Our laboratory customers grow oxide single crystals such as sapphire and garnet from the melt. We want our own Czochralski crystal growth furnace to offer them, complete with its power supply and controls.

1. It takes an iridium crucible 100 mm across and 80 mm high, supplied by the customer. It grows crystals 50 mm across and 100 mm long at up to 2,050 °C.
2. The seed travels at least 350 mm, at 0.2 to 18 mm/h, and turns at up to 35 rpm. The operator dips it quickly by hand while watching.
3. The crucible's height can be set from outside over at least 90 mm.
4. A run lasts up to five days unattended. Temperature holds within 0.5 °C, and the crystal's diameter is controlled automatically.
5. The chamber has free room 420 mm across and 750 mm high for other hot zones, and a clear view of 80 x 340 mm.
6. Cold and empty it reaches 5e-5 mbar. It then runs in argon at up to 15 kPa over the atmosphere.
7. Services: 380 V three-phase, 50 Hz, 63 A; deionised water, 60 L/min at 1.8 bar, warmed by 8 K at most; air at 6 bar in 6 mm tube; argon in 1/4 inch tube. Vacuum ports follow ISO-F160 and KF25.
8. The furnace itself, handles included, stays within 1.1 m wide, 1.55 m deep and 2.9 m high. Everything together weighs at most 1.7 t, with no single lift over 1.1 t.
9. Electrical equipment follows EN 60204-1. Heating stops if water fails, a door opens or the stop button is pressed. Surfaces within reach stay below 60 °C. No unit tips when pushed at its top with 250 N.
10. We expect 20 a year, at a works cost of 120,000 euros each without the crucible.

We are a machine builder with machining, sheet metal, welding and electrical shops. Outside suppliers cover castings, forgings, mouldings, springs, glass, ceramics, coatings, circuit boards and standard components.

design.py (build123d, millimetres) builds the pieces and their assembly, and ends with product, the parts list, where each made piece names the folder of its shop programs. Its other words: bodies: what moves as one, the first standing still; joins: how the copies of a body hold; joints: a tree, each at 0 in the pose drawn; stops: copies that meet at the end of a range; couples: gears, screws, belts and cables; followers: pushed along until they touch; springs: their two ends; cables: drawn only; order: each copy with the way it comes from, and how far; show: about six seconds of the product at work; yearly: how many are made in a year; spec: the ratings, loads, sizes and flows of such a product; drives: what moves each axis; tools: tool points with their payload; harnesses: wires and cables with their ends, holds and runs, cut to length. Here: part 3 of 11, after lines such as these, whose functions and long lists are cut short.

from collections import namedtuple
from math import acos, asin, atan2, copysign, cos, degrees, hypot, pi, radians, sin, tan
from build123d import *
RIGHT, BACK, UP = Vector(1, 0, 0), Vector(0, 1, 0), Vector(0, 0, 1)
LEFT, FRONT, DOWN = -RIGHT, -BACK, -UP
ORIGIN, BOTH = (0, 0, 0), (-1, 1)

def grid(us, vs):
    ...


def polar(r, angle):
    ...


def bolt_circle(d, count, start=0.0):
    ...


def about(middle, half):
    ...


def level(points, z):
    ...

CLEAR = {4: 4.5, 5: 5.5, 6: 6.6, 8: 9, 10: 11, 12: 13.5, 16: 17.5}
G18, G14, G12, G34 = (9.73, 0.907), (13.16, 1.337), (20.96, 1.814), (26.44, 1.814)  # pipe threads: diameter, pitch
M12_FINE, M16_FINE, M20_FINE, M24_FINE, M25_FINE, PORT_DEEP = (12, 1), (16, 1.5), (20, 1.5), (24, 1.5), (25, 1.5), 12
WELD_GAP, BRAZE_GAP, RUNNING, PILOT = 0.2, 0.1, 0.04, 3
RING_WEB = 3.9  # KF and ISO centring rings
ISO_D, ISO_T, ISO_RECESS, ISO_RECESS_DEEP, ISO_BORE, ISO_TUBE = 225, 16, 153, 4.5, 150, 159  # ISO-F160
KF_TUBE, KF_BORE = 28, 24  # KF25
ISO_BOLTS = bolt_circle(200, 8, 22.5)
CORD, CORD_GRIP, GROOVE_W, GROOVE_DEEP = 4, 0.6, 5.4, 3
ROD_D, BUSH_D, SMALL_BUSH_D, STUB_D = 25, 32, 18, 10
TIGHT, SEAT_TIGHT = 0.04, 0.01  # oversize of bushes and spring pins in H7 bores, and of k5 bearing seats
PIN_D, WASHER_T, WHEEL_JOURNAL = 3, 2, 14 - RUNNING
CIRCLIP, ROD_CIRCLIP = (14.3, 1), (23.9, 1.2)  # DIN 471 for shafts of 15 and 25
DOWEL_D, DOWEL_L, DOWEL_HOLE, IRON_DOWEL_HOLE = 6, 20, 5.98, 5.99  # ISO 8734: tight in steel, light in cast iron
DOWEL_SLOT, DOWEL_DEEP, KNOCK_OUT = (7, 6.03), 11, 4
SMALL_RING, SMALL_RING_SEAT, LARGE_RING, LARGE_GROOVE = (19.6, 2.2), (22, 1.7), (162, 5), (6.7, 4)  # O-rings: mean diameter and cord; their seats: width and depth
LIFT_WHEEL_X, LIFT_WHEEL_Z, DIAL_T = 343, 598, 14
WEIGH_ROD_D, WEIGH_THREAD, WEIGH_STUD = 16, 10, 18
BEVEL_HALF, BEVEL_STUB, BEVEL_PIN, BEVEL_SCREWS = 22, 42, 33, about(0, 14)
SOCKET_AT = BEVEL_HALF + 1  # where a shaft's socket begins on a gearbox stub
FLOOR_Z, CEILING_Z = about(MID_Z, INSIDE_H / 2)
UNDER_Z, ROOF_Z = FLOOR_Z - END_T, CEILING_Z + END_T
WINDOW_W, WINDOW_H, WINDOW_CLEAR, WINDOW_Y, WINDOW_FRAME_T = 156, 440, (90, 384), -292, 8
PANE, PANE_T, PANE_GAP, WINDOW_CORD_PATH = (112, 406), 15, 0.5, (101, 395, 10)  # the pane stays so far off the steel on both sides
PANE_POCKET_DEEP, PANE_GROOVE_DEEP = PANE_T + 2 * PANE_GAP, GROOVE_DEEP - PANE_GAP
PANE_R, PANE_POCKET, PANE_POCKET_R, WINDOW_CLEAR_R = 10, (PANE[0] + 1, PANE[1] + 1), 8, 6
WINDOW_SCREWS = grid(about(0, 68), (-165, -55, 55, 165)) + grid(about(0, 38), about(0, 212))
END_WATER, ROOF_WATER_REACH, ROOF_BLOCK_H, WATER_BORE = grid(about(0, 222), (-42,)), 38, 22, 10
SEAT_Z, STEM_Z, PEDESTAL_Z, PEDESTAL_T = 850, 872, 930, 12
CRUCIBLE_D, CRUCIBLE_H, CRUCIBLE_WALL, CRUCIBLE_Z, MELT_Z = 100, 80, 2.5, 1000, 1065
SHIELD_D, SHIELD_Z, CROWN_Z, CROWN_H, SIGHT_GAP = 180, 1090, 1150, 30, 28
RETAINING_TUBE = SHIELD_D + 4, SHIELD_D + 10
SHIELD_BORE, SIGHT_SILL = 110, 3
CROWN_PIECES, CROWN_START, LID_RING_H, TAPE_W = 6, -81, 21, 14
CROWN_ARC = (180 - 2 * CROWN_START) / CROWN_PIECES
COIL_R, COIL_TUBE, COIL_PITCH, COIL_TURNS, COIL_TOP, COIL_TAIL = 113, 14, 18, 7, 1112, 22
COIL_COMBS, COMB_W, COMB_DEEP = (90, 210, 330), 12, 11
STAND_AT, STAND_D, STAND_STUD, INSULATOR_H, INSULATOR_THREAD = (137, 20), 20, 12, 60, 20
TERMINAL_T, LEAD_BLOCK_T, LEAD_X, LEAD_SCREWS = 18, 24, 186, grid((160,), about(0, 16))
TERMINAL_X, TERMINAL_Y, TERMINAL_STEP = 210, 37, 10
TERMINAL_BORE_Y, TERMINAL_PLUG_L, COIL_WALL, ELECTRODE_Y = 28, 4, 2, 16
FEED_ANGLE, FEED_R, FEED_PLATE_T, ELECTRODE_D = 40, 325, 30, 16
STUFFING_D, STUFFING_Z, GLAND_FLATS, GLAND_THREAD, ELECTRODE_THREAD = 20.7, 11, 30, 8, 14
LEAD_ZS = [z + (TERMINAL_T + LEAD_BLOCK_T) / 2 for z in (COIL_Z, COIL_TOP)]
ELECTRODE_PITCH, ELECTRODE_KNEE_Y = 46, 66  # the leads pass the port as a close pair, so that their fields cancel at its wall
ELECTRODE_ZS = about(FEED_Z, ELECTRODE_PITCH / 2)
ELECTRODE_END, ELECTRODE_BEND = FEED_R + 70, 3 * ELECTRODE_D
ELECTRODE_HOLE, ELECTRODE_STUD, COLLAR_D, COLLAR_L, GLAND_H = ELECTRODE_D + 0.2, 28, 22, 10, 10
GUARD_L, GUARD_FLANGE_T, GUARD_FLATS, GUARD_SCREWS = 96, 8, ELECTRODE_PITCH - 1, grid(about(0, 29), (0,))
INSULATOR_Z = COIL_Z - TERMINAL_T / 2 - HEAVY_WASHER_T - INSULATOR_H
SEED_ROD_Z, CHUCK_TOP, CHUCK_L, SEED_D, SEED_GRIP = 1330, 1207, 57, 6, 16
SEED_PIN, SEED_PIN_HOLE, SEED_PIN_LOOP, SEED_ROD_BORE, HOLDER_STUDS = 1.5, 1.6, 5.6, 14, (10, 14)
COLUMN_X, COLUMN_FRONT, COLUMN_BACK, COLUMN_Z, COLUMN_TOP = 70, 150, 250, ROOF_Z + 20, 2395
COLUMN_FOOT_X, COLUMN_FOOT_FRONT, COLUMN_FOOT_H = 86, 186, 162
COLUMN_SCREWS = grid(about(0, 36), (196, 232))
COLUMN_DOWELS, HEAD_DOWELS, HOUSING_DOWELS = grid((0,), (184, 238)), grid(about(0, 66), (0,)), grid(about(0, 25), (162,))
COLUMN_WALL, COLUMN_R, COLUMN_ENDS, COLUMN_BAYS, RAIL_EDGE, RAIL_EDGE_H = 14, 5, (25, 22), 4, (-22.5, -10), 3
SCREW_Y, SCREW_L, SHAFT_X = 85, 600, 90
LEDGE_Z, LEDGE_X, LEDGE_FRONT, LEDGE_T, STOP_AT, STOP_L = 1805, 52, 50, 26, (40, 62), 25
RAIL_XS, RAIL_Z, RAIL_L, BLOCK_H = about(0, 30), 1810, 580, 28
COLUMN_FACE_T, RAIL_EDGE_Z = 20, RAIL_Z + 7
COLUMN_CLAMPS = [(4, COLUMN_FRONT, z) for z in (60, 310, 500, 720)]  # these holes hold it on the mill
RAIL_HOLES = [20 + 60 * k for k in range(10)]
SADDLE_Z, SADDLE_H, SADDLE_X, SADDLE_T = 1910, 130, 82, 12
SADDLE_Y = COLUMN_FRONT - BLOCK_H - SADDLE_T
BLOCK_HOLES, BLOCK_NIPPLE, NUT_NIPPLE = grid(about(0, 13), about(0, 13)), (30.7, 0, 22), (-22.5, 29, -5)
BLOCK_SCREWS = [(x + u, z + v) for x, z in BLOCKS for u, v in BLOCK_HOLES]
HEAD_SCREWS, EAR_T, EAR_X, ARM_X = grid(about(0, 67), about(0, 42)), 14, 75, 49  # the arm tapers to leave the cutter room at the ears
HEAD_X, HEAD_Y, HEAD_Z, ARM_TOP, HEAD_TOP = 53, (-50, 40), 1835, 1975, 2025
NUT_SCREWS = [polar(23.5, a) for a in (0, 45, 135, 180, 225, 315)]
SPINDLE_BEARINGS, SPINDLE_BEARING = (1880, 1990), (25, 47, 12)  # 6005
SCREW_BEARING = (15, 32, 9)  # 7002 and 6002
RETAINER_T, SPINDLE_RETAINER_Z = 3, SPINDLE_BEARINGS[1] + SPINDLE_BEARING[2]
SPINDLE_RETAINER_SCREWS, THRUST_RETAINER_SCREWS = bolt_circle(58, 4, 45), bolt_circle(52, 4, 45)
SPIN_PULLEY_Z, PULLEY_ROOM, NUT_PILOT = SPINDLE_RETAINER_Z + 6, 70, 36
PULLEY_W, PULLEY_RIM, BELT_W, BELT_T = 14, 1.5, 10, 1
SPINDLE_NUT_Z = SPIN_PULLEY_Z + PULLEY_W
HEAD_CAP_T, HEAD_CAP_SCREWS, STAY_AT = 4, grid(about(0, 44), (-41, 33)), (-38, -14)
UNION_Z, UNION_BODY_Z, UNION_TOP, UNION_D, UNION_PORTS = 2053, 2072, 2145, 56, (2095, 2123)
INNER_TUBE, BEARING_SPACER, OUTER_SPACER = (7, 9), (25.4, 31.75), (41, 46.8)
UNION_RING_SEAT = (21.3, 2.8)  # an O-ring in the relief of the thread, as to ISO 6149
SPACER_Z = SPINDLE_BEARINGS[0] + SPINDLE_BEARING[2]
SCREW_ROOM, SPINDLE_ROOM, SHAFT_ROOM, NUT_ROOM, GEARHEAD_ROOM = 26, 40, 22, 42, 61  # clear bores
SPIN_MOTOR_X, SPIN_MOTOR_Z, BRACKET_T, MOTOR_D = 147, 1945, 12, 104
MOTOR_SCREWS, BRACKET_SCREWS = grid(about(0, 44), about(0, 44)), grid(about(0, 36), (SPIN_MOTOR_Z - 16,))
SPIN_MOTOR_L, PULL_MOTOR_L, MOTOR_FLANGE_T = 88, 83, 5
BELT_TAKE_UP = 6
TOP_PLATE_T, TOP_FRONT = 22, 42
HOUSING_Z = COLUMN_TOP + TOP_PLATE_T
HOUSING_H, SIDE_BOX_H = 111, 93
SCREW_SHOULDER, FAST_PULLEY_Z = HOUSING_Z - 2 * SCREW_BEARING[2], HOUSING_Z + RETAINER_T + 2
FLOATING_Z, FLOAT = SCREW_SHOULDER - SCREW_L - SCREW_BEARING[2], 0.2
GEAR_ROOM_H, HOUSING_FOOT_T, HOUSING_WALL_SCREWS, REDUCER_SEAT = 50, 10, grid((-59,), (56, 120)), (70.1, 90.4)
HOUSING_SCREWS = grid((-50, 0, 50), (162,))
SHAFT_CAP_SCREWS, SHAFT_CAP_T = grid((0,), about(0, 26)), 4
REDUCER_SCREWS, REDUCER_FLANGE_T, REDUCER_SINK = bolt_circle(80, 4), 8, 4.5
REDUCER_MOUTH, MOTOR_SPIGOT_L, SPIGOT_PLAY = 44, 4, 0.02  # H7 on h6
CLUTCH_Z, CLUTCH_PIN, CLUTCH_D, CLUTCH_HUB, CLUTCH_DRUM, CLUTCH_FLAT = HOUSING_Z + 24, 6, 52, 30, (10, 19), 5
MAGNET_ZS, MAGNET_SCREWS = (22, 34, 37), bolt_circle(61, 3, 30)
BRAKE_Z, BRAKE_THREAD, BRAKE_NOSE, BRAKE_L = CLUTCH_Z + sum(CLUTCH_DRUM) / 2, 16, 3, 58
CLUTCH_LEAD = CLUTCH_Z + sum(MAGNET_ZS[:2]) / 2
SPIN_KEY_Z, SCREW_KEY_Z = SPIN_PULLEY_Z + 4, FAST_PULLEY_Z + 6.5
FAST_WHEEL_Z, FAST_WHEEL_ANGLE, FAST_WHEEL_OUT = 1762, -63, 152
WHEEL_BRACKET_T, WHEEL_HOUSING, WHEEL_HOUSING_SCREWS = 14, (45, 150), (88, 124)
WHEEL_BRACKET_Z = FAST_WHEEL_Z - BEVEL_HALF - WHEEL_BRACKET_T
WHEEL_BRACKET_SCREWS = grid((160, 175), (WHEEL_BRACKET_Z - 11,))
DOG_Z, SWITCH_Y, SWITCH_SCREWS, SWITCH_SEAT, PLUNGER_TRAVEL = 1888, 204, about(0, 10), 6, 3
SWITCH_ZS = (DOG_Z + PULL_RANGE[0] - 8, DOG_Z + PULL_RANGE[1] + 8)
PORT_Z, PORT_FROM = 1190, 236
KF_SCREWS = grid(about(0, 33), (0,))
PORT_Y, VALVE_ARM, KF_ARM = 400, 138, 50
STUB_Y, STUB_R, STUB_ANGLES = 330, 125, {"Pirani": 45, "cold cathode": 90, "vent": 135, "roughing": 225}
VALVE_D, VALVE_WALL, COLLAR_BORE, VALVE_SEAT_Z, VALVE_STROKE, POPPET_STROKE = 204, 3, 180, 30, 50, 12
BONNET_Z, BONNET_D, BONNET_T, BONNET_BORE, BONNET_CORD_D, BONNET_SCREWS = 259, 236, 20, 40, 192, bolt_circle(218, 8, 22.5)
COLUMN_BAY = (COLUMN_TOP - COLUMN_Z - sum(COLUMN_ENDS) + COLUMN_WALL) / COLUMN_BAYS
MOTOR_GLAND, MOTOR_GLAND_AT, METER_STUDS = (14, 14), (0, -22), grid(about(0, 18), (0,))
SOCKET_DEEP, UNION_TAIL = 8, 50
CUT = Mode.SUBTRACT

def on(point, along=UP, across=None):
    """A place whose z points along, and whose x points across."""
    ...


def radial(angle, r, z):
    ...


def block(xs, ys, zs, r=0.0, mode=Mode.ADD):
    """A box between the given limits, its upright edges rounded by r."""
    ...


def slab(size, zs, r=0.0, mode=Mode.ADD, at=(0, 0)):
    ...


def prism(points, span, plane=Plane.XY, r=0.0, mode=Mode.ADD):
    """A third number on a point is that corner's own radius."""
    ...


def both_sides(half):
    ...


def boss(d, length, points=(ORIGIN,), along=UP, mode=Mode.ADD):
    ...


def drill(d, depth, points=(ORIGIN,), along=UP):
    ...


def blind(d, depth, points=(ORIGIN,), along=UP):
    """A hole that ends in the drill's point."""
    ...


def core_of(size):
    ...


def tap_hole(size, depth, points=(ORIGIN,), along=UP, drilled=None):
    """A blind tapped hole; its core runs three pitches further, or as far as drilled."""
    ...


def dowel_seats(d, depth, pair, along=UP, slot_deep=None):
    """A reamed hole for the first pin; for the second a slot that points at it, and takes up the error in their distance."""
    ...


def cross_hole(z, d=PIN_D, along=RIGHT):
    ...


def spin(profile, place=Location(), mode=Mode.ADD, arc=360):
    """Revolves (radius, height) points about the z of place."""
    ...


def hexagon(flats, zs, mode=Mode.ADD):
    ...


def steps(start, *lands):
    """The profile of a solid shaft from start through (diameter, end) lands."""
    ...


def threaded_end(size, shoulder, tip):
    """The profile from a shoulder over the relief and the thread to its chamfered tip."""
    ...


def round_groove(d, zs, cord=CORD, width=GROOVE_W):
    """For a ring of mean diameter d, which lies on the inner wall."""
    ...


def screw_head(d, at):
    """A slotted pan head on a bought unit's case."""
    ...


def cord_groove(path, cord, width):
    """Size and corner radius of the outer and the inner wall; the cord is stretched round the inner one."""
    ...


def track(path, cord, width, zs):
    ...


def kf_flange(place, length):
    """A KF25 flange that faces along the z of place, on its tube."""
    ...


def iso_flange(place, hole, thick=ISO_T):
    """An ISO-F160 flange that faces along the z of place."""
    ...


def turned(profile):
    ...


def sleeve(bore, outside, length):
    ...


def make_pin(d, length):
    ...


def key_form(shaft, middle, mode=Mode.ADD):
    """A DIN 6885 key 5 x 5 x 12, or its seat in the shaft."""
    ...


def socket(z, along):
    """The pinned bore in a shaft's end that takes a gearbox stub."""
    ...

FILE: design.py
def make_pane_gasket():
    """The cushion on which the air presses the pane; it lies between the cord and the pocket's wall."""
    (groove, groove_r), _ = cord_groove(WINDOW_CORD_PATH, CORD, GROOVE_W)
    with BuildPart() as gasket:
        slab([side - 0.4 for side in PANE_POCKET], (0, PANE_GAP), PANE_POCKET_R)
        slab(groove, (0, PANE_GAP), groove_r, CUT)
    return gasket.part


def make_window_frame():
    """Its cord lies opposite the seat's, so the screws put no bending into the pane."""
    with BuildPart() as frame:
        slab((WINDOW_W, WINDOW_H), (0, WINDOW_FRAME_T), 4)
        slab(WINDOW_CLEAR, (0, WINDOW_FRAME_T), WINDOW_CLEAR_R, CUT)
        track(WINDOW_CORD_PATH, CORD, GROOVE_W, (0, PANE_GROOVE_DEEP))
        drill(CLEAR[6], WINDOW_FRAME_T, level(WINDOW_SCREWS, 0))
    return frame.part


def make_pump_port():
    with BuildPart() as port:
        boss(ISO_TUBE, PORT_Y - ISO_T + PILOT - PORT_FROM)
        drill(ISO_RECESS, PORT_Y)
        for angle in STUB_ANGLES.values():
            drill(KF_TUBE, ISO_TUBE, [(0, 0, STUB_Y - PORT_FROM)], polar(1, 180 - angle))
    return port.part


def make_feed_port():
    return sleeve(ISO_RECESS, ISO_TUBE, FEED_R - ISO_T + PILOT - PORT_FROM)


def weld_flange(hole):
    with BuildPart() as flange:
        iso_flange(Location(), hole)
        drill(ISO_TUBE + WELD_GAP, PILOT, [(0, 0, -ISO_T)])
    return flange.part


def make_port_flange():
    return weld_flange(CLEAR[10])


def make_port_stub():
    with BuildPart() as stub:
        kf_flange(Location(), STUB_R - 75)
    return stub.part


# ================================================================ hot zone
def make_pedestal_seat():
    floor = STEM_Z - SEAT_Z
    return turned([(WEIGH_THREAD / 2, 0), (20, 0), (42, floor - 8), (42, floor + 10), (35.5, floor + 10), (35.5, floor), (WEIGH_THREAD / 2, floor)])


def make_pedestal_stem():
    return sleeve(54, 70, PEDESTAL_Z - STEM_Z)


def make_pedestal():
    seat, rim = RETAINING_TUBE[1] / 2 + 1.5, RETAINING_TUBE[1] / 2 + 5
    return turned([(0, 0), (35.5, 0), (35.5, -6), (rim, -6), (rim, PEDESTAL_T + 5), (seat, PEDESTAL_T + 5), (seat, PEDESTAL_T), (0, PEDESTAL_T)])


def make_retaining_tube():
    return sleeve(*RETAINING_TUBE, CROWN_Z - 2 * TAPE_W - 2 - PEDESTAL_Z - PEDESTAL_T)


def make_bottom_insulation():
    return turned(steps(0, (SHIELD_D, CRUCIBLE_Z - PEDESTAL_Z - PEDESTAL_T)))


def make_side_insulation():
    return sleeve(CRUCIBLE_D + 2, SHIELD_D, SHIELD_Z - CRUCIBLE_Z)


def make_upper_shield():
    """A slot falls from the sight gap toward the seed's tip"""
    r, high = SHIELD_D / 2, CROWN_Z - SHIELD_Z
    with BuildPart() as shield:
        boss(SHIELD_D, high)
        drill(SHIELD_BORE, high)
        prism([(SIGHT_SILL - r, high), (SIGHT_SILL + high - r, 0), (0, 0), (0, high)], about(0, SIGHT_GAP / 2), Plane.YZ, mode=CUT)
    return shield.part


def make_crown_brick():
    with BuildPart() as brick:
        spin([(78, 0), (SHIELD_D / 2, 0), (SHIELD_D / 2, CROWN_H - 1), (SHIELD_D / 2 - 1, CROWN_H), (78, CROWN_H)], arc=CROWN_ARC - 0.6)
    return brick.part


def make_lid_ring():
    with BuildPart() as ring:
        boss(154, LID_RING_H)
        drill(130, LID_RING_H)
        block(about(0, SIGHT_GAP / 2), (-SHIELD_D, 0), (0, LID_RING_H), mode=CUT)
    return ring.part


def make_shield_lid():
    return sleeve(64, 154, 6)


def make_crucible():
    r = CRUCIBLE_D / 2
    return turned([(0, 0), (r, 0), (r, CRUCIBLE_H), (r - CRUCIBLE_WALL, CRUCIBLE_H), (r - CRUCIBLE_WALL, CRUCIBLE_WALL), (0, CRUCIBLE_WALL)])


def make_melt():
    return turned(steps(CRUCIBLE_WALL, (CRUCIBLE_D - 2 * CRUCIBLE_WALL, MELT_Z - CRUCIBLE_Z)))


def make_coil():
    with BuildPart() as coil:
        with BuildLine() as path:
            turns = [Helix(COIL_PITCH, COIL_PITCH, COIL_R, center=(0, 0, k * COIL_PITCH)) for k in range(COIL_TURNS)]
            for root, slant, out in ((turns[-1] @ 1, turns[-1] % 1, BACK), (turns[0] @ 0, -(turns[0] % 0), FRONT)):
                levelled = Spline(root, root + out * TERMINAL_STEP, tangents=(slant, out))
                tail = Line(levelled @ 1, root + out * COIL_TAIL)
        with BuildSketch(Plane(tail @ 1, x_dir=RIGHT, z_dir=BACK)):
            Circle(COIL_TUBE / 2)
            Circle(COIL_TUBE / 2 - COIL_WALL, mode=CUT)
        sweep(path=path.wire())
    return coil.part


def make_coil_post():
    with BuildPart() as post:
        block((0, 15), about(0, 8), (-COIL_PITCH - 2, 14))
        drill(COIL_TUBE + 0.6, 40, [(0, -20, k * COIL_PITCH) for k in (-1, 0)], BACK)
    return post.part


def make_coil_comb():
    """Cemented into the coil from within, it keeps all turns apart against their pull."""
    with BuildPart() as comb:
        block((-COMB_DEEP, 0), about(0, COMB_W / 2), (0, (COIL_TURNS - 1) * COIL_PITCH))
        drill(COIL_TUBE + 0.5, 40, [(0, -20, k * COIL_PITCH) for k in range(COIL_TURNS)], BACK)
    return comb.part


def make_coil_stand():
    """It screws into the floor, to come out with its coil. The hole for a tommy bar also vents the blind thread."""
    r, top = STAND_D / 2, INSULATOR_Z - FLOOR_Z
    with BuildPart() as stand:
        spin(threaded_end(8, 0, -STAND_STUD)[::-1] + [(r, 0), (r, top)] + threaded_end(8, top, top + STAND_STUD))
        cross_hole(10, 6)
        drill(2, STAND_STUD + 10, [(0, 0, -STAND_STUD)])
    return stand.part


def make_stand_insulator():
    with BuildPart() as insulator:
        spin(steps(0, (25, 16), (21, 24), (25, 36), (21, 44), (25, INSULATOR_H)))
        drill(8, INSULATOR_THREAD)
        drill(8, INSULATOR_THREAD, [(0, 0, INSULATOR_H)], DOWN)
    return insulator.part


def make_post_tie():
    half, knot = [(15.5, 12), (-2, 12), (-7.5, 4)], (17, -7, 0)
    with BuildPart() as tie:
        with BuildLine() as loop:
            FilletPolyline(*half, *[(x, -y) for x, y in half[::-1]], radius=0.7, close=True)
        with BuildSketch(Plane(loop.wire() @ 0, z_dir=loop.wire() % 0)):
            Circle(0.5)
        sweep(path=loop.wire())
        with Locations(knot):
            Sphere(1.8)
        for length, loose_end in ((18, (1, -2, -1)), (14, (1, 0.5, -2))):
            boss(1, length, [knot], loose_end)
    return tie.part


def terminal_bores(side):
    """Mouth, way and depth of the two plugged drillings in a terminal."""
    return [((TERMINAL_X, side * TERMINAL_BORE_Y, 0), LEFT, TERMINAL_X - COIL_R - 2), ((LEAD_X, side * TERMINAL_Y, 0.5), FRONT * side, TERMINAL_Y + 5)]


def terminal(side):
    """The plate on a tail of the coil; water passes from the tail to the lead block that is bolted on top."""
    tail, (near, far) = [(COIL_R, 0, 0)], about(COIL_R, 11)
    outline = [(near, TERMINAL_STEP), (far, TERMINAL_STEP), (far, -TERMINAL_Y), (TERMINAL_X, -TERMINAL_Y), (TERMINAL_X, TERMINAL_Y), (near, TERMINAL_Y)]
    with BuildPart() as plate:
        prism([(x, side * y) for x, y in outline], about(0, TERMINAL_T / 2), r=3.5)
        drill(COIL_TUBE + BRAZE_GAP, COIL_TAIL, tail, BACK * side)
        blind(COIL_TUBE, TERMINAL_BORE_Y + 1, tail, BACK * side)
        for mouth, along, depth in terminal_bores(side):
            blind(WATER_BORE, depth, [mouth], along)
        drill(9, TERMINAL_T / 2, [(LEAD_X, 0, TERMINAL_T / 2)], DOWN)
        drill(8, TERMINAL_T, level(LEAD_SCREWS, -TERMINAL_T / 2))
    return plate.part


def make_terminal_plug():
    return make_pin(WATER_BORE - BRAZE_GAP, TERMINAL_PLUG_L)


def make_upper_terminal():
    return terminal(1)


def make_lower_terminal():
    plate = terminal(-1)
    with BuildPart() as lower:
        add(plate)
        drill(CLEAR[8], TERMINAL_T, [(*STAND_AT, -TERMINAL_T / 2)])
    return lower.part


def make_lead_block():
    with BuildPart() as lead:
        block((150, 208), about(0, 36), (0, LEAD_BLOCK_T), 3)
        drill(CLEAR[8], LEAD_BLOCK_T, level(LEAD_SCREWS, 0))
        drill(9, LEAD_BLOCK_T / 2, [(LEAD_X, 0, 0)])
        drill(*SMALL_RING_SEAT, [(LEAD_X, 0, 0)])
        drill(ELECTRODE_D + BRAZE_GAP, 36 - ELECTRODE_Y, [(LEAD_X, 36, LEAD_BLOCK_T / 2)], FRONT)
        blind(WATER_BORE, 42, [(LEAD_X, 36, LEAD_BLOCK_T / 2)], FRONT)
    return lead.part


def electrode_corners(k):
    """From the lower (0) or upper (1) lead block toward the other lead, and beside it out through the port."""
    rise = ELECTRODE_ZS[k] - LEAD_ZS[k]
    return [(LEAD_X, ELECTRODE_Y, 0), (LEAD_X, ELECTRODE_KNEE_Y, 0), (LEAD_X, LEAD_X * tan(radians(FEED_ANGLE)), rise), (*polar(ELECTRODE_END, FEED_ANGLE), rise)]


def electrode(k):
    corners = electrode_corners(k)
    with BuildPart() as tube:
        with BuildLine() as path:
            FilletPolyline(*corners, radius=ELECTRODE_BEND)
        with BuildSketch(Plane(on(corners[0], BACK))):
            Circle(ELECTRODE_D / 2)
            Circle(WATER_BORE / 2, mode=CUT)
        sweep(path=path.wire())
    return tube.part


def make_electrode():
    return electrode(0)


def make_upper_electrode():
    return electrode(1)


def make_feed_plate():
    mouths = level(ELECTRODE_HOLES, FEED_PLATE_T)
    with BuildPart() as plate:
        boss(ISO_D, FEED_PLATE_T)  # ISO-F160 blank
        drill(ISO_RECESS, ISO_RECESS_DEEP)
        drill(CLEAR[10], FEED_PLATE_T, level(ISO_BOLTS, 0))
        for d, deep in ((ELECTRODE_HOLE, FEED_PLATE_T), (STUFFING_D, FEED_PLATE_T - STUFFING_Z), (core_of(M24_FINE), GLAND_THREAD + 5), (M24_FINE[0], GLAND_THREAD + 2.5)):
            drill(d, deep, mouths, DOWN)
        tap_hole(5, 13, level(repeated(ELECTRODE_HOLES, GUARD_SCREWS), FEED_PLATE_T), DOWN)
    return plate.part


def make_electrode_gland():
    """Its nose shuts the O-ring's room."""
    with BuildPart() as gland:
        spin([(0, 0)] + threaded_end(M24_FINE, 0, -GLAND_THREAD))
        boss(STUFFING_D - 0.2, FEED_PLATE_T - STUFFING_Z - 3.8, along=DOWN)
        hexagon(GLAND_FLATS, (0, GLAND_H))
        drill(ELECTRODE_HOLE, 40, [(0, 0, -20)])
    return gland.part


def make_electrode_collar():
    """Brazed on the electrode; the nut outside draws it against the feed plate."""
    return sleeve(ELECTRODE_D + BRAZE_GAP, COLLAR_D, COLLAR_L)


def make_electrode_guard():
    """It slides over the cable's union, and covers all that is live; no finger passes between it and the cable."""
    with BuildPart() as guard:
        spin([(18.5, 0), (36, 0), (36, GUARD_FLANGE_T), (22, GUARD_FLANGE_T), (22, GUARD_L - 2), (20, GUARD_L), (16, GUARD_L), (16, GLAND_H + 4), (18.5, GLAND_H + 2)])
        slab((2 * GUARD_FLATS, GUARD_FLATS), (0, GUARD_L), mode=Mode.INTERSECT)
        drill(CLEAR[5], GUARD_FLANGE_T, level(GUARD_SCREWS, 0))
    return guard.part


def make_cable_end():
    """The union nut and crimped tail of a water-cooled cable; its seat lies on the electrode's end."""
    with BuildPart() as union:
        hexagon(27, (2 - ELECTRODE_THREAD, 8))
        spin(steps(8, (18, 14), (28, UNION_TAIL)))
        spin(steps(-ELECTRODE_THREAD, (ELECTRODE_D, 0), (WATER_BORE, UNION_TAIL)), mode=CUT)
        slab((WATER_BORE + 2, 3), (UNION_TAIL - 20, UNION_TAIL))  # the copper rope is brazed to this web
    return union.part


def make_seed_rod():
    """The lock nut draws pulley, bearings and spacer down on to a retaining ring."""
    ring, nut, top = (z - SEED_ROD_Z for z in (SPINDLE_BEARINGS[0], SPINDLE_NUT_Z, UNION_Z))
    with BuildPart() as rod:
        spin(steps(0, (ROD_D, ring - 1.3), (ROD_CIRCLIP[0], ring), (ROD_D + SEAT_TIGHT, nut - 3), (22.8, nut), (M25_FINE[0], nut + 9), (23, top))[:-1] + threaded_end(M20_FINE, top, top + 14))
        chamfer(rod.edges().sort_by(Axis.Z)[0], 2)
        drill(SEED_ROD_BORE, top - 20, [(0, 0, top + 14)], DOWN)
        tap_hole(8, HOLDER_STUDS[1] + 3)
        key_form(ROD_D, SPIN_KEY_Z - SEED_ROD_Z, CUT)
    return rod.part


def make_bearing_spacer():
    return sleeve(*BEARING_SPACER, SPINDLE_BEARINGS[1] - SPACER_Z)


def make_outer_spacer():
    """Through it the retainer holds both outer rings down on the head's shoulder."""
    return sleeve(*OUTER_SPACER, SPINDLE_BEARINGS[1] - SPACER_Z)


def make_inner_tube():
    return sleeve(*INNER_TUBE, UNION_Z - SEED_ROD_Z - 10)


def make_seed_holder():
    length = SEED_ROD_Z - CHUCK_TOP
    return turned(threaded_end(6, 0, -HOLDER_STUDS[0])[::-1] + [(5.5, 0), (5.5, length)] + threaded_end(8, length, length + HOLDER_STUDS[1]))


def make_seed_chuck():
    with BuildPart() as chuck:
        spin(steps(0, (9, 29))[:-1] + steps(30, (10, CHUCK_L))[1:])
        tap_hole(6, HOLDER_STUDS[0] + 2, [(0, 0, CHUCK_L)], DOWN)
        drill(SEED_D + 0.1, SEED_GRIP)
        cross_hole(SEED_GRIP / 2, SEED_PIN_HOLE)
    return chuck.part


def make_seed():
    with BuildPart() as seed:
        spin(steps(MELT_Z + 0.5 - CHUCK_TOP + CHUCK_L, (SEED_D, SEED_GRIP)))
        cross_hole(SEED_GRIP / 2, SEED_PIN_HOLE)
    return seed.part


def make_seed_pin():
    """A wire through chuck and seed, its ends tied round the chuck."""
    with BuildPart() as pin:
        with BuildSketch(mode=Mode.PRIVATE) as lay:
            Circle(SEED_PIN_LOOP)
            split(bisect_by=Plane.XZ)
            fillet(lay.vertices().filter_by_position(Axis.Y, -0.1, 0.1), 0.6 * SEED_PIN)
        with BuildSketch(Plane.YZ):
            Circle(SEED_PIN / 2)
        sweep(path=lay.wire())
    return pin.part


# ================================================================ column and pull head
def make_column_pad():
    with BuildPart() as pad:
        block(about(0, 88), (COLUMN_FRONT - 10, COLUMN_BACK + 4), (0, COLUMN_Z - ROOF_Z), 6)
        drill(12, COLUMN_Z - ROOF_Z, level(COLUMN_SCREWS, 0))
        dowel_seats(DOWEL_HOLE, COLUMN_Z - ROOF_Z, level(COLUMN_DOWELS, COLUMN_Z - ROOF_Z), DOWN, DOWEL_DEEP)
    return pad.part

def column_casting():
    top, ledge = COLUMN_TOP - COLUMN_Z, LEDGE_Z - COLUMN_Z
    with BuildPart() as column:
        block(about(0, COLUMN_X), (COLUMN_FRONT, COLUMN_BACK), (0, top), COLUMN_R)
        block(about(0, COLUMN_FOOT_X), (COLUMN_FOOT_FRONT, COLUMN_BACK), (0, COLUMN_FOOT_H), COLUMN_R)
        block(about(0, COLUMN_FOOT_X - COLUMN_WALL), (COLUMN_FOOT_FRONT + COLUMN_WALL, COLUMN_BACK + 20), (COLUMN_ENDS[0], COLUMN_FOOT_H - COLUMN_WALL), 8, CUT)
        for low in (COLUMN_ENDS[0] + k * COLUMN_BAY for k in range(COLUMN_BAYS)):  # open and ribbed at the back
            block(about(0, COLUMN_X - COLUMN_WALL), (COLUMN_FRONT + COLUMN_FACE_T, COLUMN_BACK + 20), (low, low + COLUMN_BAY - COLUMN_WALL), 8, CUT)
        block(about(0, LEDGE_X), (LEDGE_FRONT, COLUMN_FRONT + 10), (ledge - LEDGE_T, ledge), 8)
    return column.part


def column_threads():
    """Size, depth, mouths and way."""
    def side(points):
        return [(COLUMN_X, y, z - COLUMN_Z) for y, z in points]

    return [(6, 12, [(*STOP_AT, LEDGE_Z - COLUMN_Z)], DOWN), (10, COLUMN_ENDS[1] + 4, level(COLUMN_SCREWS, COLUMN_TOP - COLUMN_Z), DOWN),
            (4, 10, [(x, COLUMN_FRONT, RAIL_Z - COLUMN_Z + z) for x, z in grid(RAIL_XS, RAIL_HOLES)], BACK),
            (6, 13, side(WHEEL_BRACKET_SCREWS), LEFT), (4, COLUMN_WALL + 2, side([(SWITCH_Y, z + dz) for z, dz in grid(SWITCH_ZS, SWITCH_SCREWS)]), LEFT)]


def column_pin_holes():
    """Mouth, direction and the wall's thickness, at the foot and at the top."""
    return [(mouth, inward, wall) for z, inward, wall in zip((0, COLUMN_TOP - COLUMN_Z), (UP, DOWN), COLUMN_ENDS) for mouth in level(COLUMN_DOWELS, z)]


def make_column():
    ledge = LEDGE_Z - COLUMN_Z
    casting = column_casting()
    with BuildPart() as column:
        add(casting)
        block(RAIL_EDGE, (COLUMN_FRONT - RAIL_EDGE_H, COLUMN_FRONT), (RAIL_EDGE_Z - COLUMN_Z, COLUMN_TOP - COLUMN_Z))  # the left rail lies against this edge
        drill(CLEAR[6], COLUMN_FACE_T, COLUMN_CLAMPS, BACK)
        seat, floor = (SCREW_BEARING[1] + RUNNING) / 2, FLOATING_Z - COLUMN_Z
        spin([(0, floor - seat * tan(radians(31))), (seat, floor), (seat, ledge), (0, ledge)], Pos(0, SCREW_Y), CUT)
        drill(SCREW_ROOM, LEDGE_T, [(0, SCREW_Y, ledge)], DOWN)
        drill(CLEAR[12], COLUMN_ENDS[0], level(COLUMN_SCREWS, 0))
        pin = IRON_DOWEL_HOLE / 2
        for mouth, inward, wall in column_pin_holes():  # stepped, so that a pin can't work its way through
            spin([(0, 0), (pin, 0), (pin, DOWEL_DEEP), (0, DOWEL_DEEP + pin * tan(radians(31)))], on(mouth, inward), CUT)
            drill(KNOCK_OUT, wall, [mouth], inward)
        for holes in column_threads():
            tap_hole(*holes)
    return column.part


def make_stop_post():
    with BuildPart() as post:
        spin(threaded_end(6, 0, -10)[::-1] + [(7, 0), (7, STOP_L - 1), (6, STOP_L), (0, STOP_L)])
        cross_hole(STOP_L / 2, 4)  # for a tommy bar
    return post.part


def make_rail():
    with BuildPart() as rail:
        half = [(7.5, 0), (7.5, 6), (5.5, 8), (5.5, 10), (7.5, 12), (7.5, 15)]
        prism(half + [(-y, z) for y, z in half[::-1]], (0, RAIL_L), Plane.YZ)
        drill(CLEAR[4], 15, [(x, 0, 0) for x in RAIL_HOLES])
        drill(7.5, 5.3, [(x, 0, 15) for x in RAIL_HOLES], DOWN)
    return rail.part


def make_rail_block():
    with BuildPart() as carriage:
        slab((39.4, 34), (4.3, BLOCK_H))
        slab((61.4, 33), (4.3, BLOCK_H - 1))
        half = [(7.55, 0), (7.55, 6.03), (5.55, 8.03), (5.55, 9.97), (7.55, 11.97), (7.55, 15.05)]
        prism(half + [(-y, z) for y, z in half[::-1]], about(0, 31), Plane.YZ, mode=CUT)
        drill(4, 5, level(BLOCK_HOLES, BLOCK_H), DOWN)
        drill(6, 6, [BLOCK_NIPPLE], LEFT)
    return carriage.part


def make_saddle():
    """Its front face is z = 0; the cheeks reach round the column, the right one with the dog for the limit switches."""
    cheek = SADDLE_Y - COLUMN_FRONT - 18
    with BuildPart() as saddle:
        slab((2 * SADDLE_X, SADDLE_H), (cheek, 0))
        slab((2 * COLUMN_X + 4, SADDLE_H), (cheek, -SADDLE_T), mode=CUT)
        dog = DOG_Z - SADDLE_Z
        ramp = [(30, 2), (30, 0), (17, 0, 8), (8, -5)]
        prism([(dog + y, cheek + z, *r) for y, z, *r in both_sides(ramp)], (COLUMN_X + 2, SADDLE_X), Plane.YZ)
        drill(CLEAR[4], SADDLE_T, level(BLOCK_SCREWS, 0), DOWN)
        drill(7.8, 4.5, level(BLOCK_SCREWS, 0), DOWN)
        drill(8, SADDLE_T, level(HEAD_SCREWS, 0), DOWN)
        drill(DOWEL_HOLE, SADDLE_T, level(HEAD_DOWELS, 0), DOWN)
    return saddle.part


def make_spindle_head():
    top, arm, pocket = HEAD_TOP - HEAD_Z, ARM_TOP - HEAD_Z, SPINDLE_RETAINER_Z - HEAD_Z
    ear = SADDLE_Y - EAR_T
    with BuildPart() as head:
        block(about(0, HEAD_X), HEAD_Y, (0, top), 6)
        prism(both_sides([(HEAD_X, 0), (HEAD_X, 48), (ARM_X, 80, 20), (ARM_X, SADDLE_Y)]), (0, arm))
        prism(both_sides([(ARM_X, ear - 14), (ARM_X, ear, 10.5), (EAR_X, ear), (EAR_X, SADDLE_Y)]), about(SADDLE_Z - HEAD_Z, 56))
        spin(steps(0, (SPINDLE_ROOM, SPINDLE_BEARINGS[0] - HEAD_Z), (SPINDLE_BEARING[1], pocket), (PULLEY_ROOM, top)), mode=CUT)
        prism([(0, -34), (HEAD_X, -27), (HEAD_X, 27), (0, 34)], (pocket, top), mode=CUT)  # the belt leaves here
        drill(NUT_PILOT, arm, [(0, SCREW_Y, 0)])
        for holes, d, points in ((drill, CLEAR[8], HEAD_SCREWS), (dowel_seats, IRON_DOWEL_HOLE, HEAD_DOWELS)):
            holes(d, EAR_T, [(x, SADDLE_Y, SADDLE_Z - HEAD_Z + z) for x, z in points], FRONT)
        tap_hole(6, 17, [(x, SCREW_Y + y, 0) for x, y in NUT_SCREWS])
        tap_hole(8, 12, [(HEAD_X, y, z - HEAD_Z) for y, z in BRACKET_SCREWS], LEFT)
        tap_hole(4, 11, level(HEAD_CAP_SCREWS, top) + level(SPINDLE_RETAINER_SCREWS, pocket), DOWN)
        tap_hole(5, 13, [(*STAY_AT, top)], DOWN)
    return head.part


def retainer(bore, d, screws):
    """It bears on a bearing's outer ring."""
    with BuildPart() as ring:
        boss(d, RETAINER_T)
        drill(bore, RETAINER_T)
        drill(CLEAR[4], RETAINER_T, level(screws, 0))
    return ring.part


def make_spindle_retainer():
    return retainer(OUTER_SPACER[0], PULLEY_ROOM - 2, SPINDLE_RETAINER_SCREWS)


def make_thrust_retainer():
    return retainer(SCREW_ROOM, 62, THRUST_RETAINER_SCREWS)


def make_head_cap():
    with BuildPart() as cap:
        block(about(0, HEAD_X), HEAD_Y, (0, HEAD_CAP_T), 6)
        spin([(0, HEAD_CAP_T), (35, HEAD_CAP_T), (29, 22), (0, 22)])
        spin(steps(0, (NUT_ROOM, 12), (24, 22)), mode=CUT)
        drill(CLEAR[4], HEAD_CAP_T, level(HEAD_CAP_SCREWS, 0))
        drill(CLEAR[5], HEAD_CAP_T, [(*STAY_AT, 0)])
    return cap.part


def make_union_rotor():
    with BuildPart() as rotor:
        spin([(10, 0), (22, 0), (22, UNION_BODY_Z - UNION_Z - 1), (12, UNION_BODY_Z - UNION_Z - 1), (12, 24), (16, 24), (16, 32), (12, 32), (12, 62), (3.5, 62), (3.5, 30), (4.55, 30), (4.55, 18), (10, 18)])
        drill(*UNION_RING_SEAT)
        drill(4, 26, [(x, 0, 18) for x in about(0, 7.5)])
        for way in (LEFT, RIGHT):
            drill(5, 8, [Vector(0, 0, UNION_PORTS[0] - UNION_Z) + way * 6], way)
    return rotor.part


def make_union_body():
    low, top = UNION_BODY_Z - UNION_Z, UNION_TOP - UNION_Z
    with BuildPart() as body:
        spin([(12.05, low), (UNION_D / 2, low), (UNION_D / 2, top - 2), (UNION_D / 2 - 2, top), (0, top), (0, 78), (12.05, 78), (12.05, 47), (15, 47), (15, 37), (12.05, 37),
              (12.05, 32.05), (16.05, 32.05), (16.05, 23.95), (12.05, 23.95)])
        block((STAY_AT[0] - 7, -18), about(STAY_AT[1], 7), (low, low + 8), 3)
        drill(CLEAR[5], 8, [(*STAY_AT, low)])
        for z in UNION_PORTS:
            spin(steps(11, (6, 17), (G18[0], UNION_D / 2 - 2), (16, UNION_D)), on((0, 0, z - UNION_Z), LEFT), CUT)
    return body.part


def make_union_stay():
    return sleeve(CLEAR[5], 9, UNION_BODY_Z - HEAD_TOP - HEAD_CAP_T)


def make_motor_bracket():
    """Its origin is the middle of the motor's face; the motor slides in the slots to tighten the belt."""
    root = HEAD_X - SPIN_MOTOR_X
    with BuildPart() as bracket:
        prism([(root, -48), (-30, -56), (48, -56), (88, -8), (88, 8), (48, 56), (-30, 56), (root, 48)], (0, BRACKET_T))
        block((root, root + 10), about(0, 48), (-28, 0))
        with BuildSketch():
            SlotCenterToCenter(BELT_TAKE_UP, GEARHEAD_ROOM)
            with Locations(*MOTOR_SCREWS):
                SlotCenterToCenter(BELT_TAKE_UP, CLEAR[6])
        extrude(amount=BRACKET_T, mode=CUT)
        drill(CLEAR[8], 10, [(root, y, z - SPIN_MOTOR_Z) for y, z in BRACKET_SCREWS], RIGHT)
    return bracket.part


def torque_motor(length, cap, screw_heads=()):
    """Its tachometer is under the end cap; the mounting face is z = 0."""
    r, seam = MOTOR_D / 2, length - cap
    with BuildPart() as motor:
        spin([(0, 0), (r, 0), (r, seam - 1), (r - 1, seam), (r, seam + 1), (r, length - 4), (r - 4, length), (0, length)])
        slab((MOTOR_D + 1,) * 2, (0, MOTOR_FLANGE_T), 8)
        for at in screw_heads:
            screw_head(9, (*at, length))
        spin(steps(0, (10.1, 16), (61, 60)), mode=CUT)
        drill(CLEAR[6], MOTOR_FLANGE_T, level(MOTOR_SCREWS, 0))
    return motor.part


def make_spin_motor():
    """Its cable leaves the end cap through a gland."""
    case = torque_motor(SPIN_MOTOR_L, 52, bolt_circle(82, 4, 20))
    with BuildPart() as motor:
        add(case)
        boss(*MOTOR_GLAND, [(*MOTOR_GLAND_AT, SPIN_MOTOR_L)])
    return motor.part


def make_spin_gearhead():
    return turned([(5.05, -48), (27, -48), (30, -45), (30, 0), (5.05, 0)])


def make_spin_motor_shaft():
    with BuildPart() as shaft:
        spin(steps(SPIN_MOTOR_Z - SPIN_PULLEY_Z - PULLEY_W, (10, 16.05), (60, 59.95)))
        cross_hole(SPIN_MOTOR_Z - SPIN_PULLEY_Z + 5)
    return shaft.part


def make_pull_motor():
    """Its spigot centres it in the reducer's own mouth."""
    case, r = torque_motor(PULL_MOTOR_L, 34), (REDUCER_MOUTH - SPIGOT_PLAY) / 2
    with BuildPart() as motor:
        add(case)
        spin([(6, 0), (6, -MOTOR_SPIGOT_L), (r - 0.5, -MOTOR_SPIGOT_L), (r, 0.5 - MOTOR_SPIGOT_L), (r, 0)])
    return motor.part


def make_pull_motor_shaft():
    with BuildPart() as shaft:
        spin(steps(-26, (10, 16.05), (60, 59.95)))
        block((4, 6), about(0, 6), (-26, -8), mode=CUT)
    return shaft.part


def make_reducer_case():
    with BuildPart() as case:
        spin([(6.05, -50), (35, -50), (35, -REDUCER_FLANGE_T), (45, -REDUCER_FLANGE_T), (45, 0), (REDUCER_MOUTH / 2, 0), (REDUCER_MOUTH / 2, -7.95), (25, -7.95), (25, -42), (6.05, -42)])
        drill(CLEAR[4], REDUCER_FLANGE_T, level(REDUCER_SCREWS, 0), DOWN)
        drill(8, REDUCER_SINK, level(REDUCER_SCREWS, 0), DOWN)
        drill(4, 11, level(MAGNET_SCREWS, -50))
    return case.part


def make_reducer_output():
    with BuildPart() as cup:
        spin([(0, -66), (6, -66), (6, -41.95), (24.95, -41.95), (24.95, -8), (21, -8), (21, -36), (0, -36)])
        block((CLUTCH_FLAT, 7), about(0, 6), (-66, -51), mode=CUT)
    return cup.part


def make_reducer_input():
    with BuildPart() as wave:
        boss(41.9, 18, [(0, 0, -26)])
        drill(10 + RUNNING, 18, [(0, 0, -26)])
        block((4, 6), about(0, 4), (-26, -8))
    return wave.part


def make_pull_clutch():
    """The clutch's half on the ball screw; the brake plunger bears on its rim."""
    with BuildPart() as clutch:
        spin(steps(0, (CLUTCH_HUB, CLUTCH_DRUM[0]), (CLUTCH_D, CLUTCH_DRUM[1])))
        drill(12, CLUTCH_DRUM[1])
        cross_hole(CLUTCH_PIN, along=BACK)
    return clutch.part


def make_clutch_rotor():
    """The half on the reducer, drawn in mesh: springs hold its face teeth down, the magnet lifts them."""
    with BuildPart() as rotor:
        spin(steps(CLUTCH_DRUM[1], (CLUTCH_D, MAGNET_ZS[0] - 0.5), (CLUTCH_HUB, MAGNET_ZS[1])))
        drill(12 + RUNNING, MAGNET_ZS[1])
        block((CLUTCH_FLAT, 7), about(0, 4), (CLUTCH_DRUM[1], MAGNET_ZS[1]))
    return rotor.part


def make_clutch_magnet():
    """It stands still, screwed under the reducer."""
    low, flange, top = MAGNET_ZS
    with BuildPart() as magnet:
        spin(steps(low, (CLUTCH_D, flange), (69, top)))
        drill(CLUTCH_HUB + 0.1, top)
        drill(CLEAR[4], top - flange, level(MAGNET_SCREWS, flange))
    return magnet.part


def make_brake_plunger():
    """Screwed in to 90 N, it drags on the clutch's rim with 0.5 N m; the carriage's weight turns the screw with 0.28."""
    with BuildPart() as plunger:
        spin([(0, 0), (2.5, 0), (4, 1.5)] + steps(1.5, (8, BRAKE_NOSE), (BRAKE_THREAD, BRAKE_NOSE + BRAKE_L))[2:])
        with BuildSketch(Plane.XY.offset(BRAKE_NOSE + BRAKE_L)):
            RegularPolygon(4, 6, major_radius=False)
        extrude(amount=-6, mode=CUT)
    return plunger.part


def make_ball_screw():
    with BuildPart() as screw:
        groove = FLOATING_Z - FLOAT - SCREW_SHOULDER
        spin(steps(groove - 4, (15, groove - CIRCLIP[1]), (CIRCLIP[0], groove), (15, -SCREW_L), (20, 0), (15 + SEAT_TIGHT, CLUTCH_Z - SCREW_SHOULDER), (12, 60)))
        cross_hole(CLUTCH_Z + CLUTCH_PIN - SCREW_SHOULDER, along=BACK)
        key_form(SCREW_BEARING[0], SCREW_KEY_Z - SCREW_SHOULDER, CUT)
    return screw.part


def make_ball_nut():
    with BuildPart() as nut:
        spin([(10, -10), (29, -10), (29, 0), (NUT_PILOT / 2, 0), (NUT_PILOT / 2, 41), (10, 41)])
        slab((60, 44), (-10, 41), mode=Mode.INTERSECT)
        drill(CLEAR[6], 10, level(NUT_SCREWS, -10))
        spin(steps(-6, (6, 0)), radial(*NUT_NIPPLE), CUT)
    return nut.part


def make_top_plate():
    with BuildPart() as plate:
        block(about(0, 75), (TOP_FRONT, COLUMN_BACK), (0, TOP_PLATE_T), 5)
        spin(steps(0, (SCREW_ROOM, SCREW_SHOULDER - COLUMN_TOP), (SCREW_BEARING[1], TOP_PLATE_T)), Pos(0, SCREW_Y), CUT)
        drill(CLEAR[10], TOP_PLATE_T, level(COLUMN_SCREWS, 0))
        drill(CLEAR[6], TOP_PLATE_T, level(HOUSING_WALL_SCREWS, 0))
        drill(DOWEL_HOLE, TOP_PLATE_T, level(HOUSING_DOWELS, 0))
        dowel_seats(DOWEL_HOLE, TOP_PLATE_T, level(COLUMN_DOWELS, 0), UP, DOWEL_DEEP)
        tap_hole(8, 13, level(HOUSING_SCREWS, TOP_PLATE_T), DOWN)
        tap_hole(4, 11, [(x, SCREW_Y + y, TOP_PLATE_T) for x, y in THRUST_RETAINER_SCREWS], DOWN)
        tap_hole(6, 12, [(*STOP_AT, 0)])
    return plate.part


def make_gear_housing():
    left, right, front, back = -66, 130, 31, COLUMN_FRONT
    with BuildPart() as housing:
        block((left, right), (TOP_FRONT, back), (0, SIDE_BOX_H), 4)
        prism([(left, front), (106, front, 2), (106, 52), (70, 52, 8.5), (70, back), (left, back)], (GEAR_ROOM_H, HOUSING_H), r=4)
        prism([(100, front + 2), (106, front + 2), (106, TOP_FRONT, 8.5), (120, TOP_FRONT), (100, 50)], (GEAR_ROOM_H, SIDE_BOX_H))
        block((76, right), (TOP_FRONT, back), (-16, 0), 4)
        prism([(left, 140), (80, back), (62, back, 10.5), (62, 174, 4), (left, 174, 4)], (0, HOUSING_FOOT_T))
        prism([(-52, front), (76, front), (76, 54), (120, 54, 10.5), (120, 138, 10.5), (-52, 138, 10.5)], (-16, GEAR_ROOM_H), mode=CUT)  # open before the clutch
        spin(steps(GEAR_ROOM_H, (REDUCER_SEAT[0], HOUSING_H - REDUCER_FLANGE_T), (REDUCER_SEAT[1], HOUSING_H)), Pos(0, SCREW_Y), CUT)
        drill(SMALL_BUSH_D, SIDE_BOX_H - GEAR_ROOM_H, [(SHAFT_X, SCREW_Y, GEAR_ROOM_H)])
        tap_hole(6, 14, [(x, SCREW_Y + y, HOUSING_H) for x, y in MOTOR_SCREWS], DOWN)
        tap_hole(4, 11, [(x, SCREW_Y + y, HOUSING_H - REDUCER_FLANGE_T) for x, y in REDUCER_SCREWS], DOWN)
        tap_hole(4, 10, [(SHAFT_X + x, SCREW_Y + y, SIDE_BOX_H) for x, y in SHAFT_CAP_SCREWS], DOWN)
        tap_hole(6, 15, level(HOUSING_WALL_SCREWS, 0))
        drill(CLEAR[8], HOUSING_FOOT_T, level(HOUSING_SCREWS, 0))
        dowel_seats(DOWEL_HOLE, HOUSING_FOOT_T, level(HOUSING_DOWELS, 0))
        drill(16, -left, [(0, SCREW_Y, CLUTCH_LEAD - HOUSING_Z)], LEFT)  # the clutch's M8 plug passes
        drill(BRAKE_THREAD, 12, [(0, back, BRAKE_Z - HOUSING_Z)], FRONT)
    return housing.part


def make_shaft_cap():
    with BuildPart() as cap:
        slab((38, 64), (0, SHAFT_CAP_T), 10)
        spin([(0, 0), (18, 0), (18, 34), (14, 38), (0, 38)])
        drill(SHAFT_ROOM, 30)
        drill(CLEAR[4], SHAFT_CAP_T, level(SHAFT_CAP_SCREWS, 0))
    return cap.part


def make_upright_shaft():
    top = HOUSING_Z + SIDE_BOX_H - FAST_WHEEL_Z
    with BuildPart() as shaft:
        spin(steps(SOCKET_AT, (20, FAST_PULLEY_Z - FAST_WHEEL_Z), (16, top - DIAL_T - 1), (WHEEL_JOURNAL, top + 2)))
        socket(SOCKET_AT, UP)
        cross_hole(FAST_PULLEY_Z + PULLEY_W + 5 - FAST_WHEEL_Z)
    return shaft.part


def make_wheel_bracket():
    """The bevel box stands over its origin; its arm runs along x, and its tail lies on the column's side."""
    def on_column(out, y, z=WHEEL_BRACKET_Z):
        return tuple((WHEEL_BRACKET.inverse() * Pos(COLUMN_X + out, y, z)).position)

    tail = [on_column(*point)[:2] for point in ((14, COLUMN_FRONT + 3), (14, 182), (0, 182), (0, COLUMN_FRONT + 3))]
    with BuildPart() as bracket:
        prism([(0, -28), (WHEEL_HOUSING[1], -28, 3), (WHEEL_HOUSING[1], 28, 3), (-26, 28), (*on_column(14, 148)[:2], 12), *tail[1:3], (*on_column(0, 135)[:2], 12)], (0, WHEEL_BRACKET_T))
        prism(tail, (-20, 0))
        drill(CLEAR[6], 14, [on_column(0, y, z) for y, z in WHEEL_BRACKET_SCREWS], polar(1, -FAST_WHEEL_ANGLE))
        drill(CLEAR[5], WHEEL_BRACKET_T, [(x, 0, 0) for x in BEVEL_SCREWS])
        drill(CLEAR[6], WHEEL_BRACKET_T, [(x, 0, 0) for x in WHEEL_HOUSING_SCREWS])
    return bracket.part


def make_wheel_housing():
    (start, end), bore = WHEEL_HOUSING, SMALL_BUSH_D / 2
    with BuildPart() as housing:
        spin([(bore, start), (14, start), (32, start + 24), (34, end - 22), (34, end - 2), (32, end), (bore, end)])
        block(about(0, 40), (-40, -BEVEL_HALF), (start, end), mode=CUT)
        drill(6, BEVEL_HALF, [(0, 0, z) for z in WHEEL_HOUSING_SCREWS], FRONT)
    return housing.part


def make_limit_switch():
    with BuildPart() as switch:
        block((-20, 16), about(0, 18), (0, 20), 2)
        spin(steps(-11, (10, 0)), PLUNGER)
        spin(steps(-11, (7.1, 0), (9.1, 2 + PLUNGER_TRAVEL)), PLUNGER, CUT)
        drill(CLEAR[4], SWITCH_SEAT, level(grid((0,), SWITCH_SCREWS), 0))
        drill(8, 14, level(grid((0,), SWITCH_SCREWS), SWITCH_SEAT))
    return switch.part


def make_switch_plunger():
    with BuildPart() as plunger:
        spin(steps(-15, (7, 0), (9, 2)))
        with Locations((0, 0, -15)):
            Sphere(3.5, arc_size2=0, align=None)
    return plunger.part


# ================================================================ vacuum and water
def make_centring_ring(lip, bore, outside):
    web = RING_WEB / 2
    return turned([(bore / 2, -web - 2), (lip / 2, -web - 2), (lip / 2, -web), (outside / 2, -web), (outside / 2, web), (lip / 2, web), (lip / 2, web + 2), (bore / 2, web + 2)])


def clamp_half(hole):
    with BuildPart() as half:
        spin([(16, -8), (27.5, -8), (27.5, 8), (16, 8), (16, 6.02), (21, 4.68), (21, -4.68), (16, -6.02)], arc=180)
        for side in BOTH:
            block((side * 24, side * 39), (0, 9), about(0, 8))
        block(about(0, 40), (0, 1), about(0, 8), mode=CUT)
        drill(hole, 9, level(KF_SCREWS, 0), BACK)
    return half.part


def make_kf_clamp():
    return clamp_half(5)


def make_kf_clamp_jaw():
    return clamp_half(CLEAR[5])


def make_valve_seat():
    """The main valve's lower flange; the plate shuts on its raised face."""
    with BuildPart() as seat:
        iso_flange(on(ORIGIN, DOWN), 0, VALVE_SEAT_Z - PILOT)
        boss(VALVE_D - 2 * VALVE_WALL - WELD_GAP, PILOT, [(0, 0, VALVE_SEAT_Z)], DOWN)
        drill(ISO_BORE, VALVE_SEAT_Z)
        tap_hole(10, 18, level(ISO_BOLTS, 0))
    return seat.part


def make_valve_body():
    with BuildPart() as body:
        spin(steps(VALVE_SEAT_Z - PILOT, (VALVE_D, BONNET_Z - ISO_T)))
        drill(VALVE_D - 2 * VALVE_WALL, BONNET_Z)
        drill(ISO_RECESS, VALVE_ARM, [(0, 0, VALVE_ARM)], FRONT)
    return body.part


def make_valve_arm():
    """Its saddle lies on the body, whose axis is y."""
    with BuildPart() as arm:
        boss(ISO_TUBE, VALVE_ARM - ISO_T + PILOT)
        drill(ISO_RECESS, VALVE_ARM)
        drill(VALVE_D, VALVE_D, [(0, -VALVE_D / 2, 0)], BACK)
    return arm.part


def make_valve_flange():
    return weld_flange(10)


def make_valve_collar():
    with BuildPart() as collar:
        spin(steps(-ISO_T - PILOT, (VALVE_D - 2 * VALVE_WALL - WELD_GAP, -ISO_T), (BONNET_D, 0)))
        drill(COLLAR_BORE, ISO_T + PILOT, along=DOWN)
        round_groove(BONNET_CORD_D, (-GROOVE_DEEP, 0))
        drill(8, ISO_T, level(BONNET_SCREWS, 0), DOWN)
    return collar.part
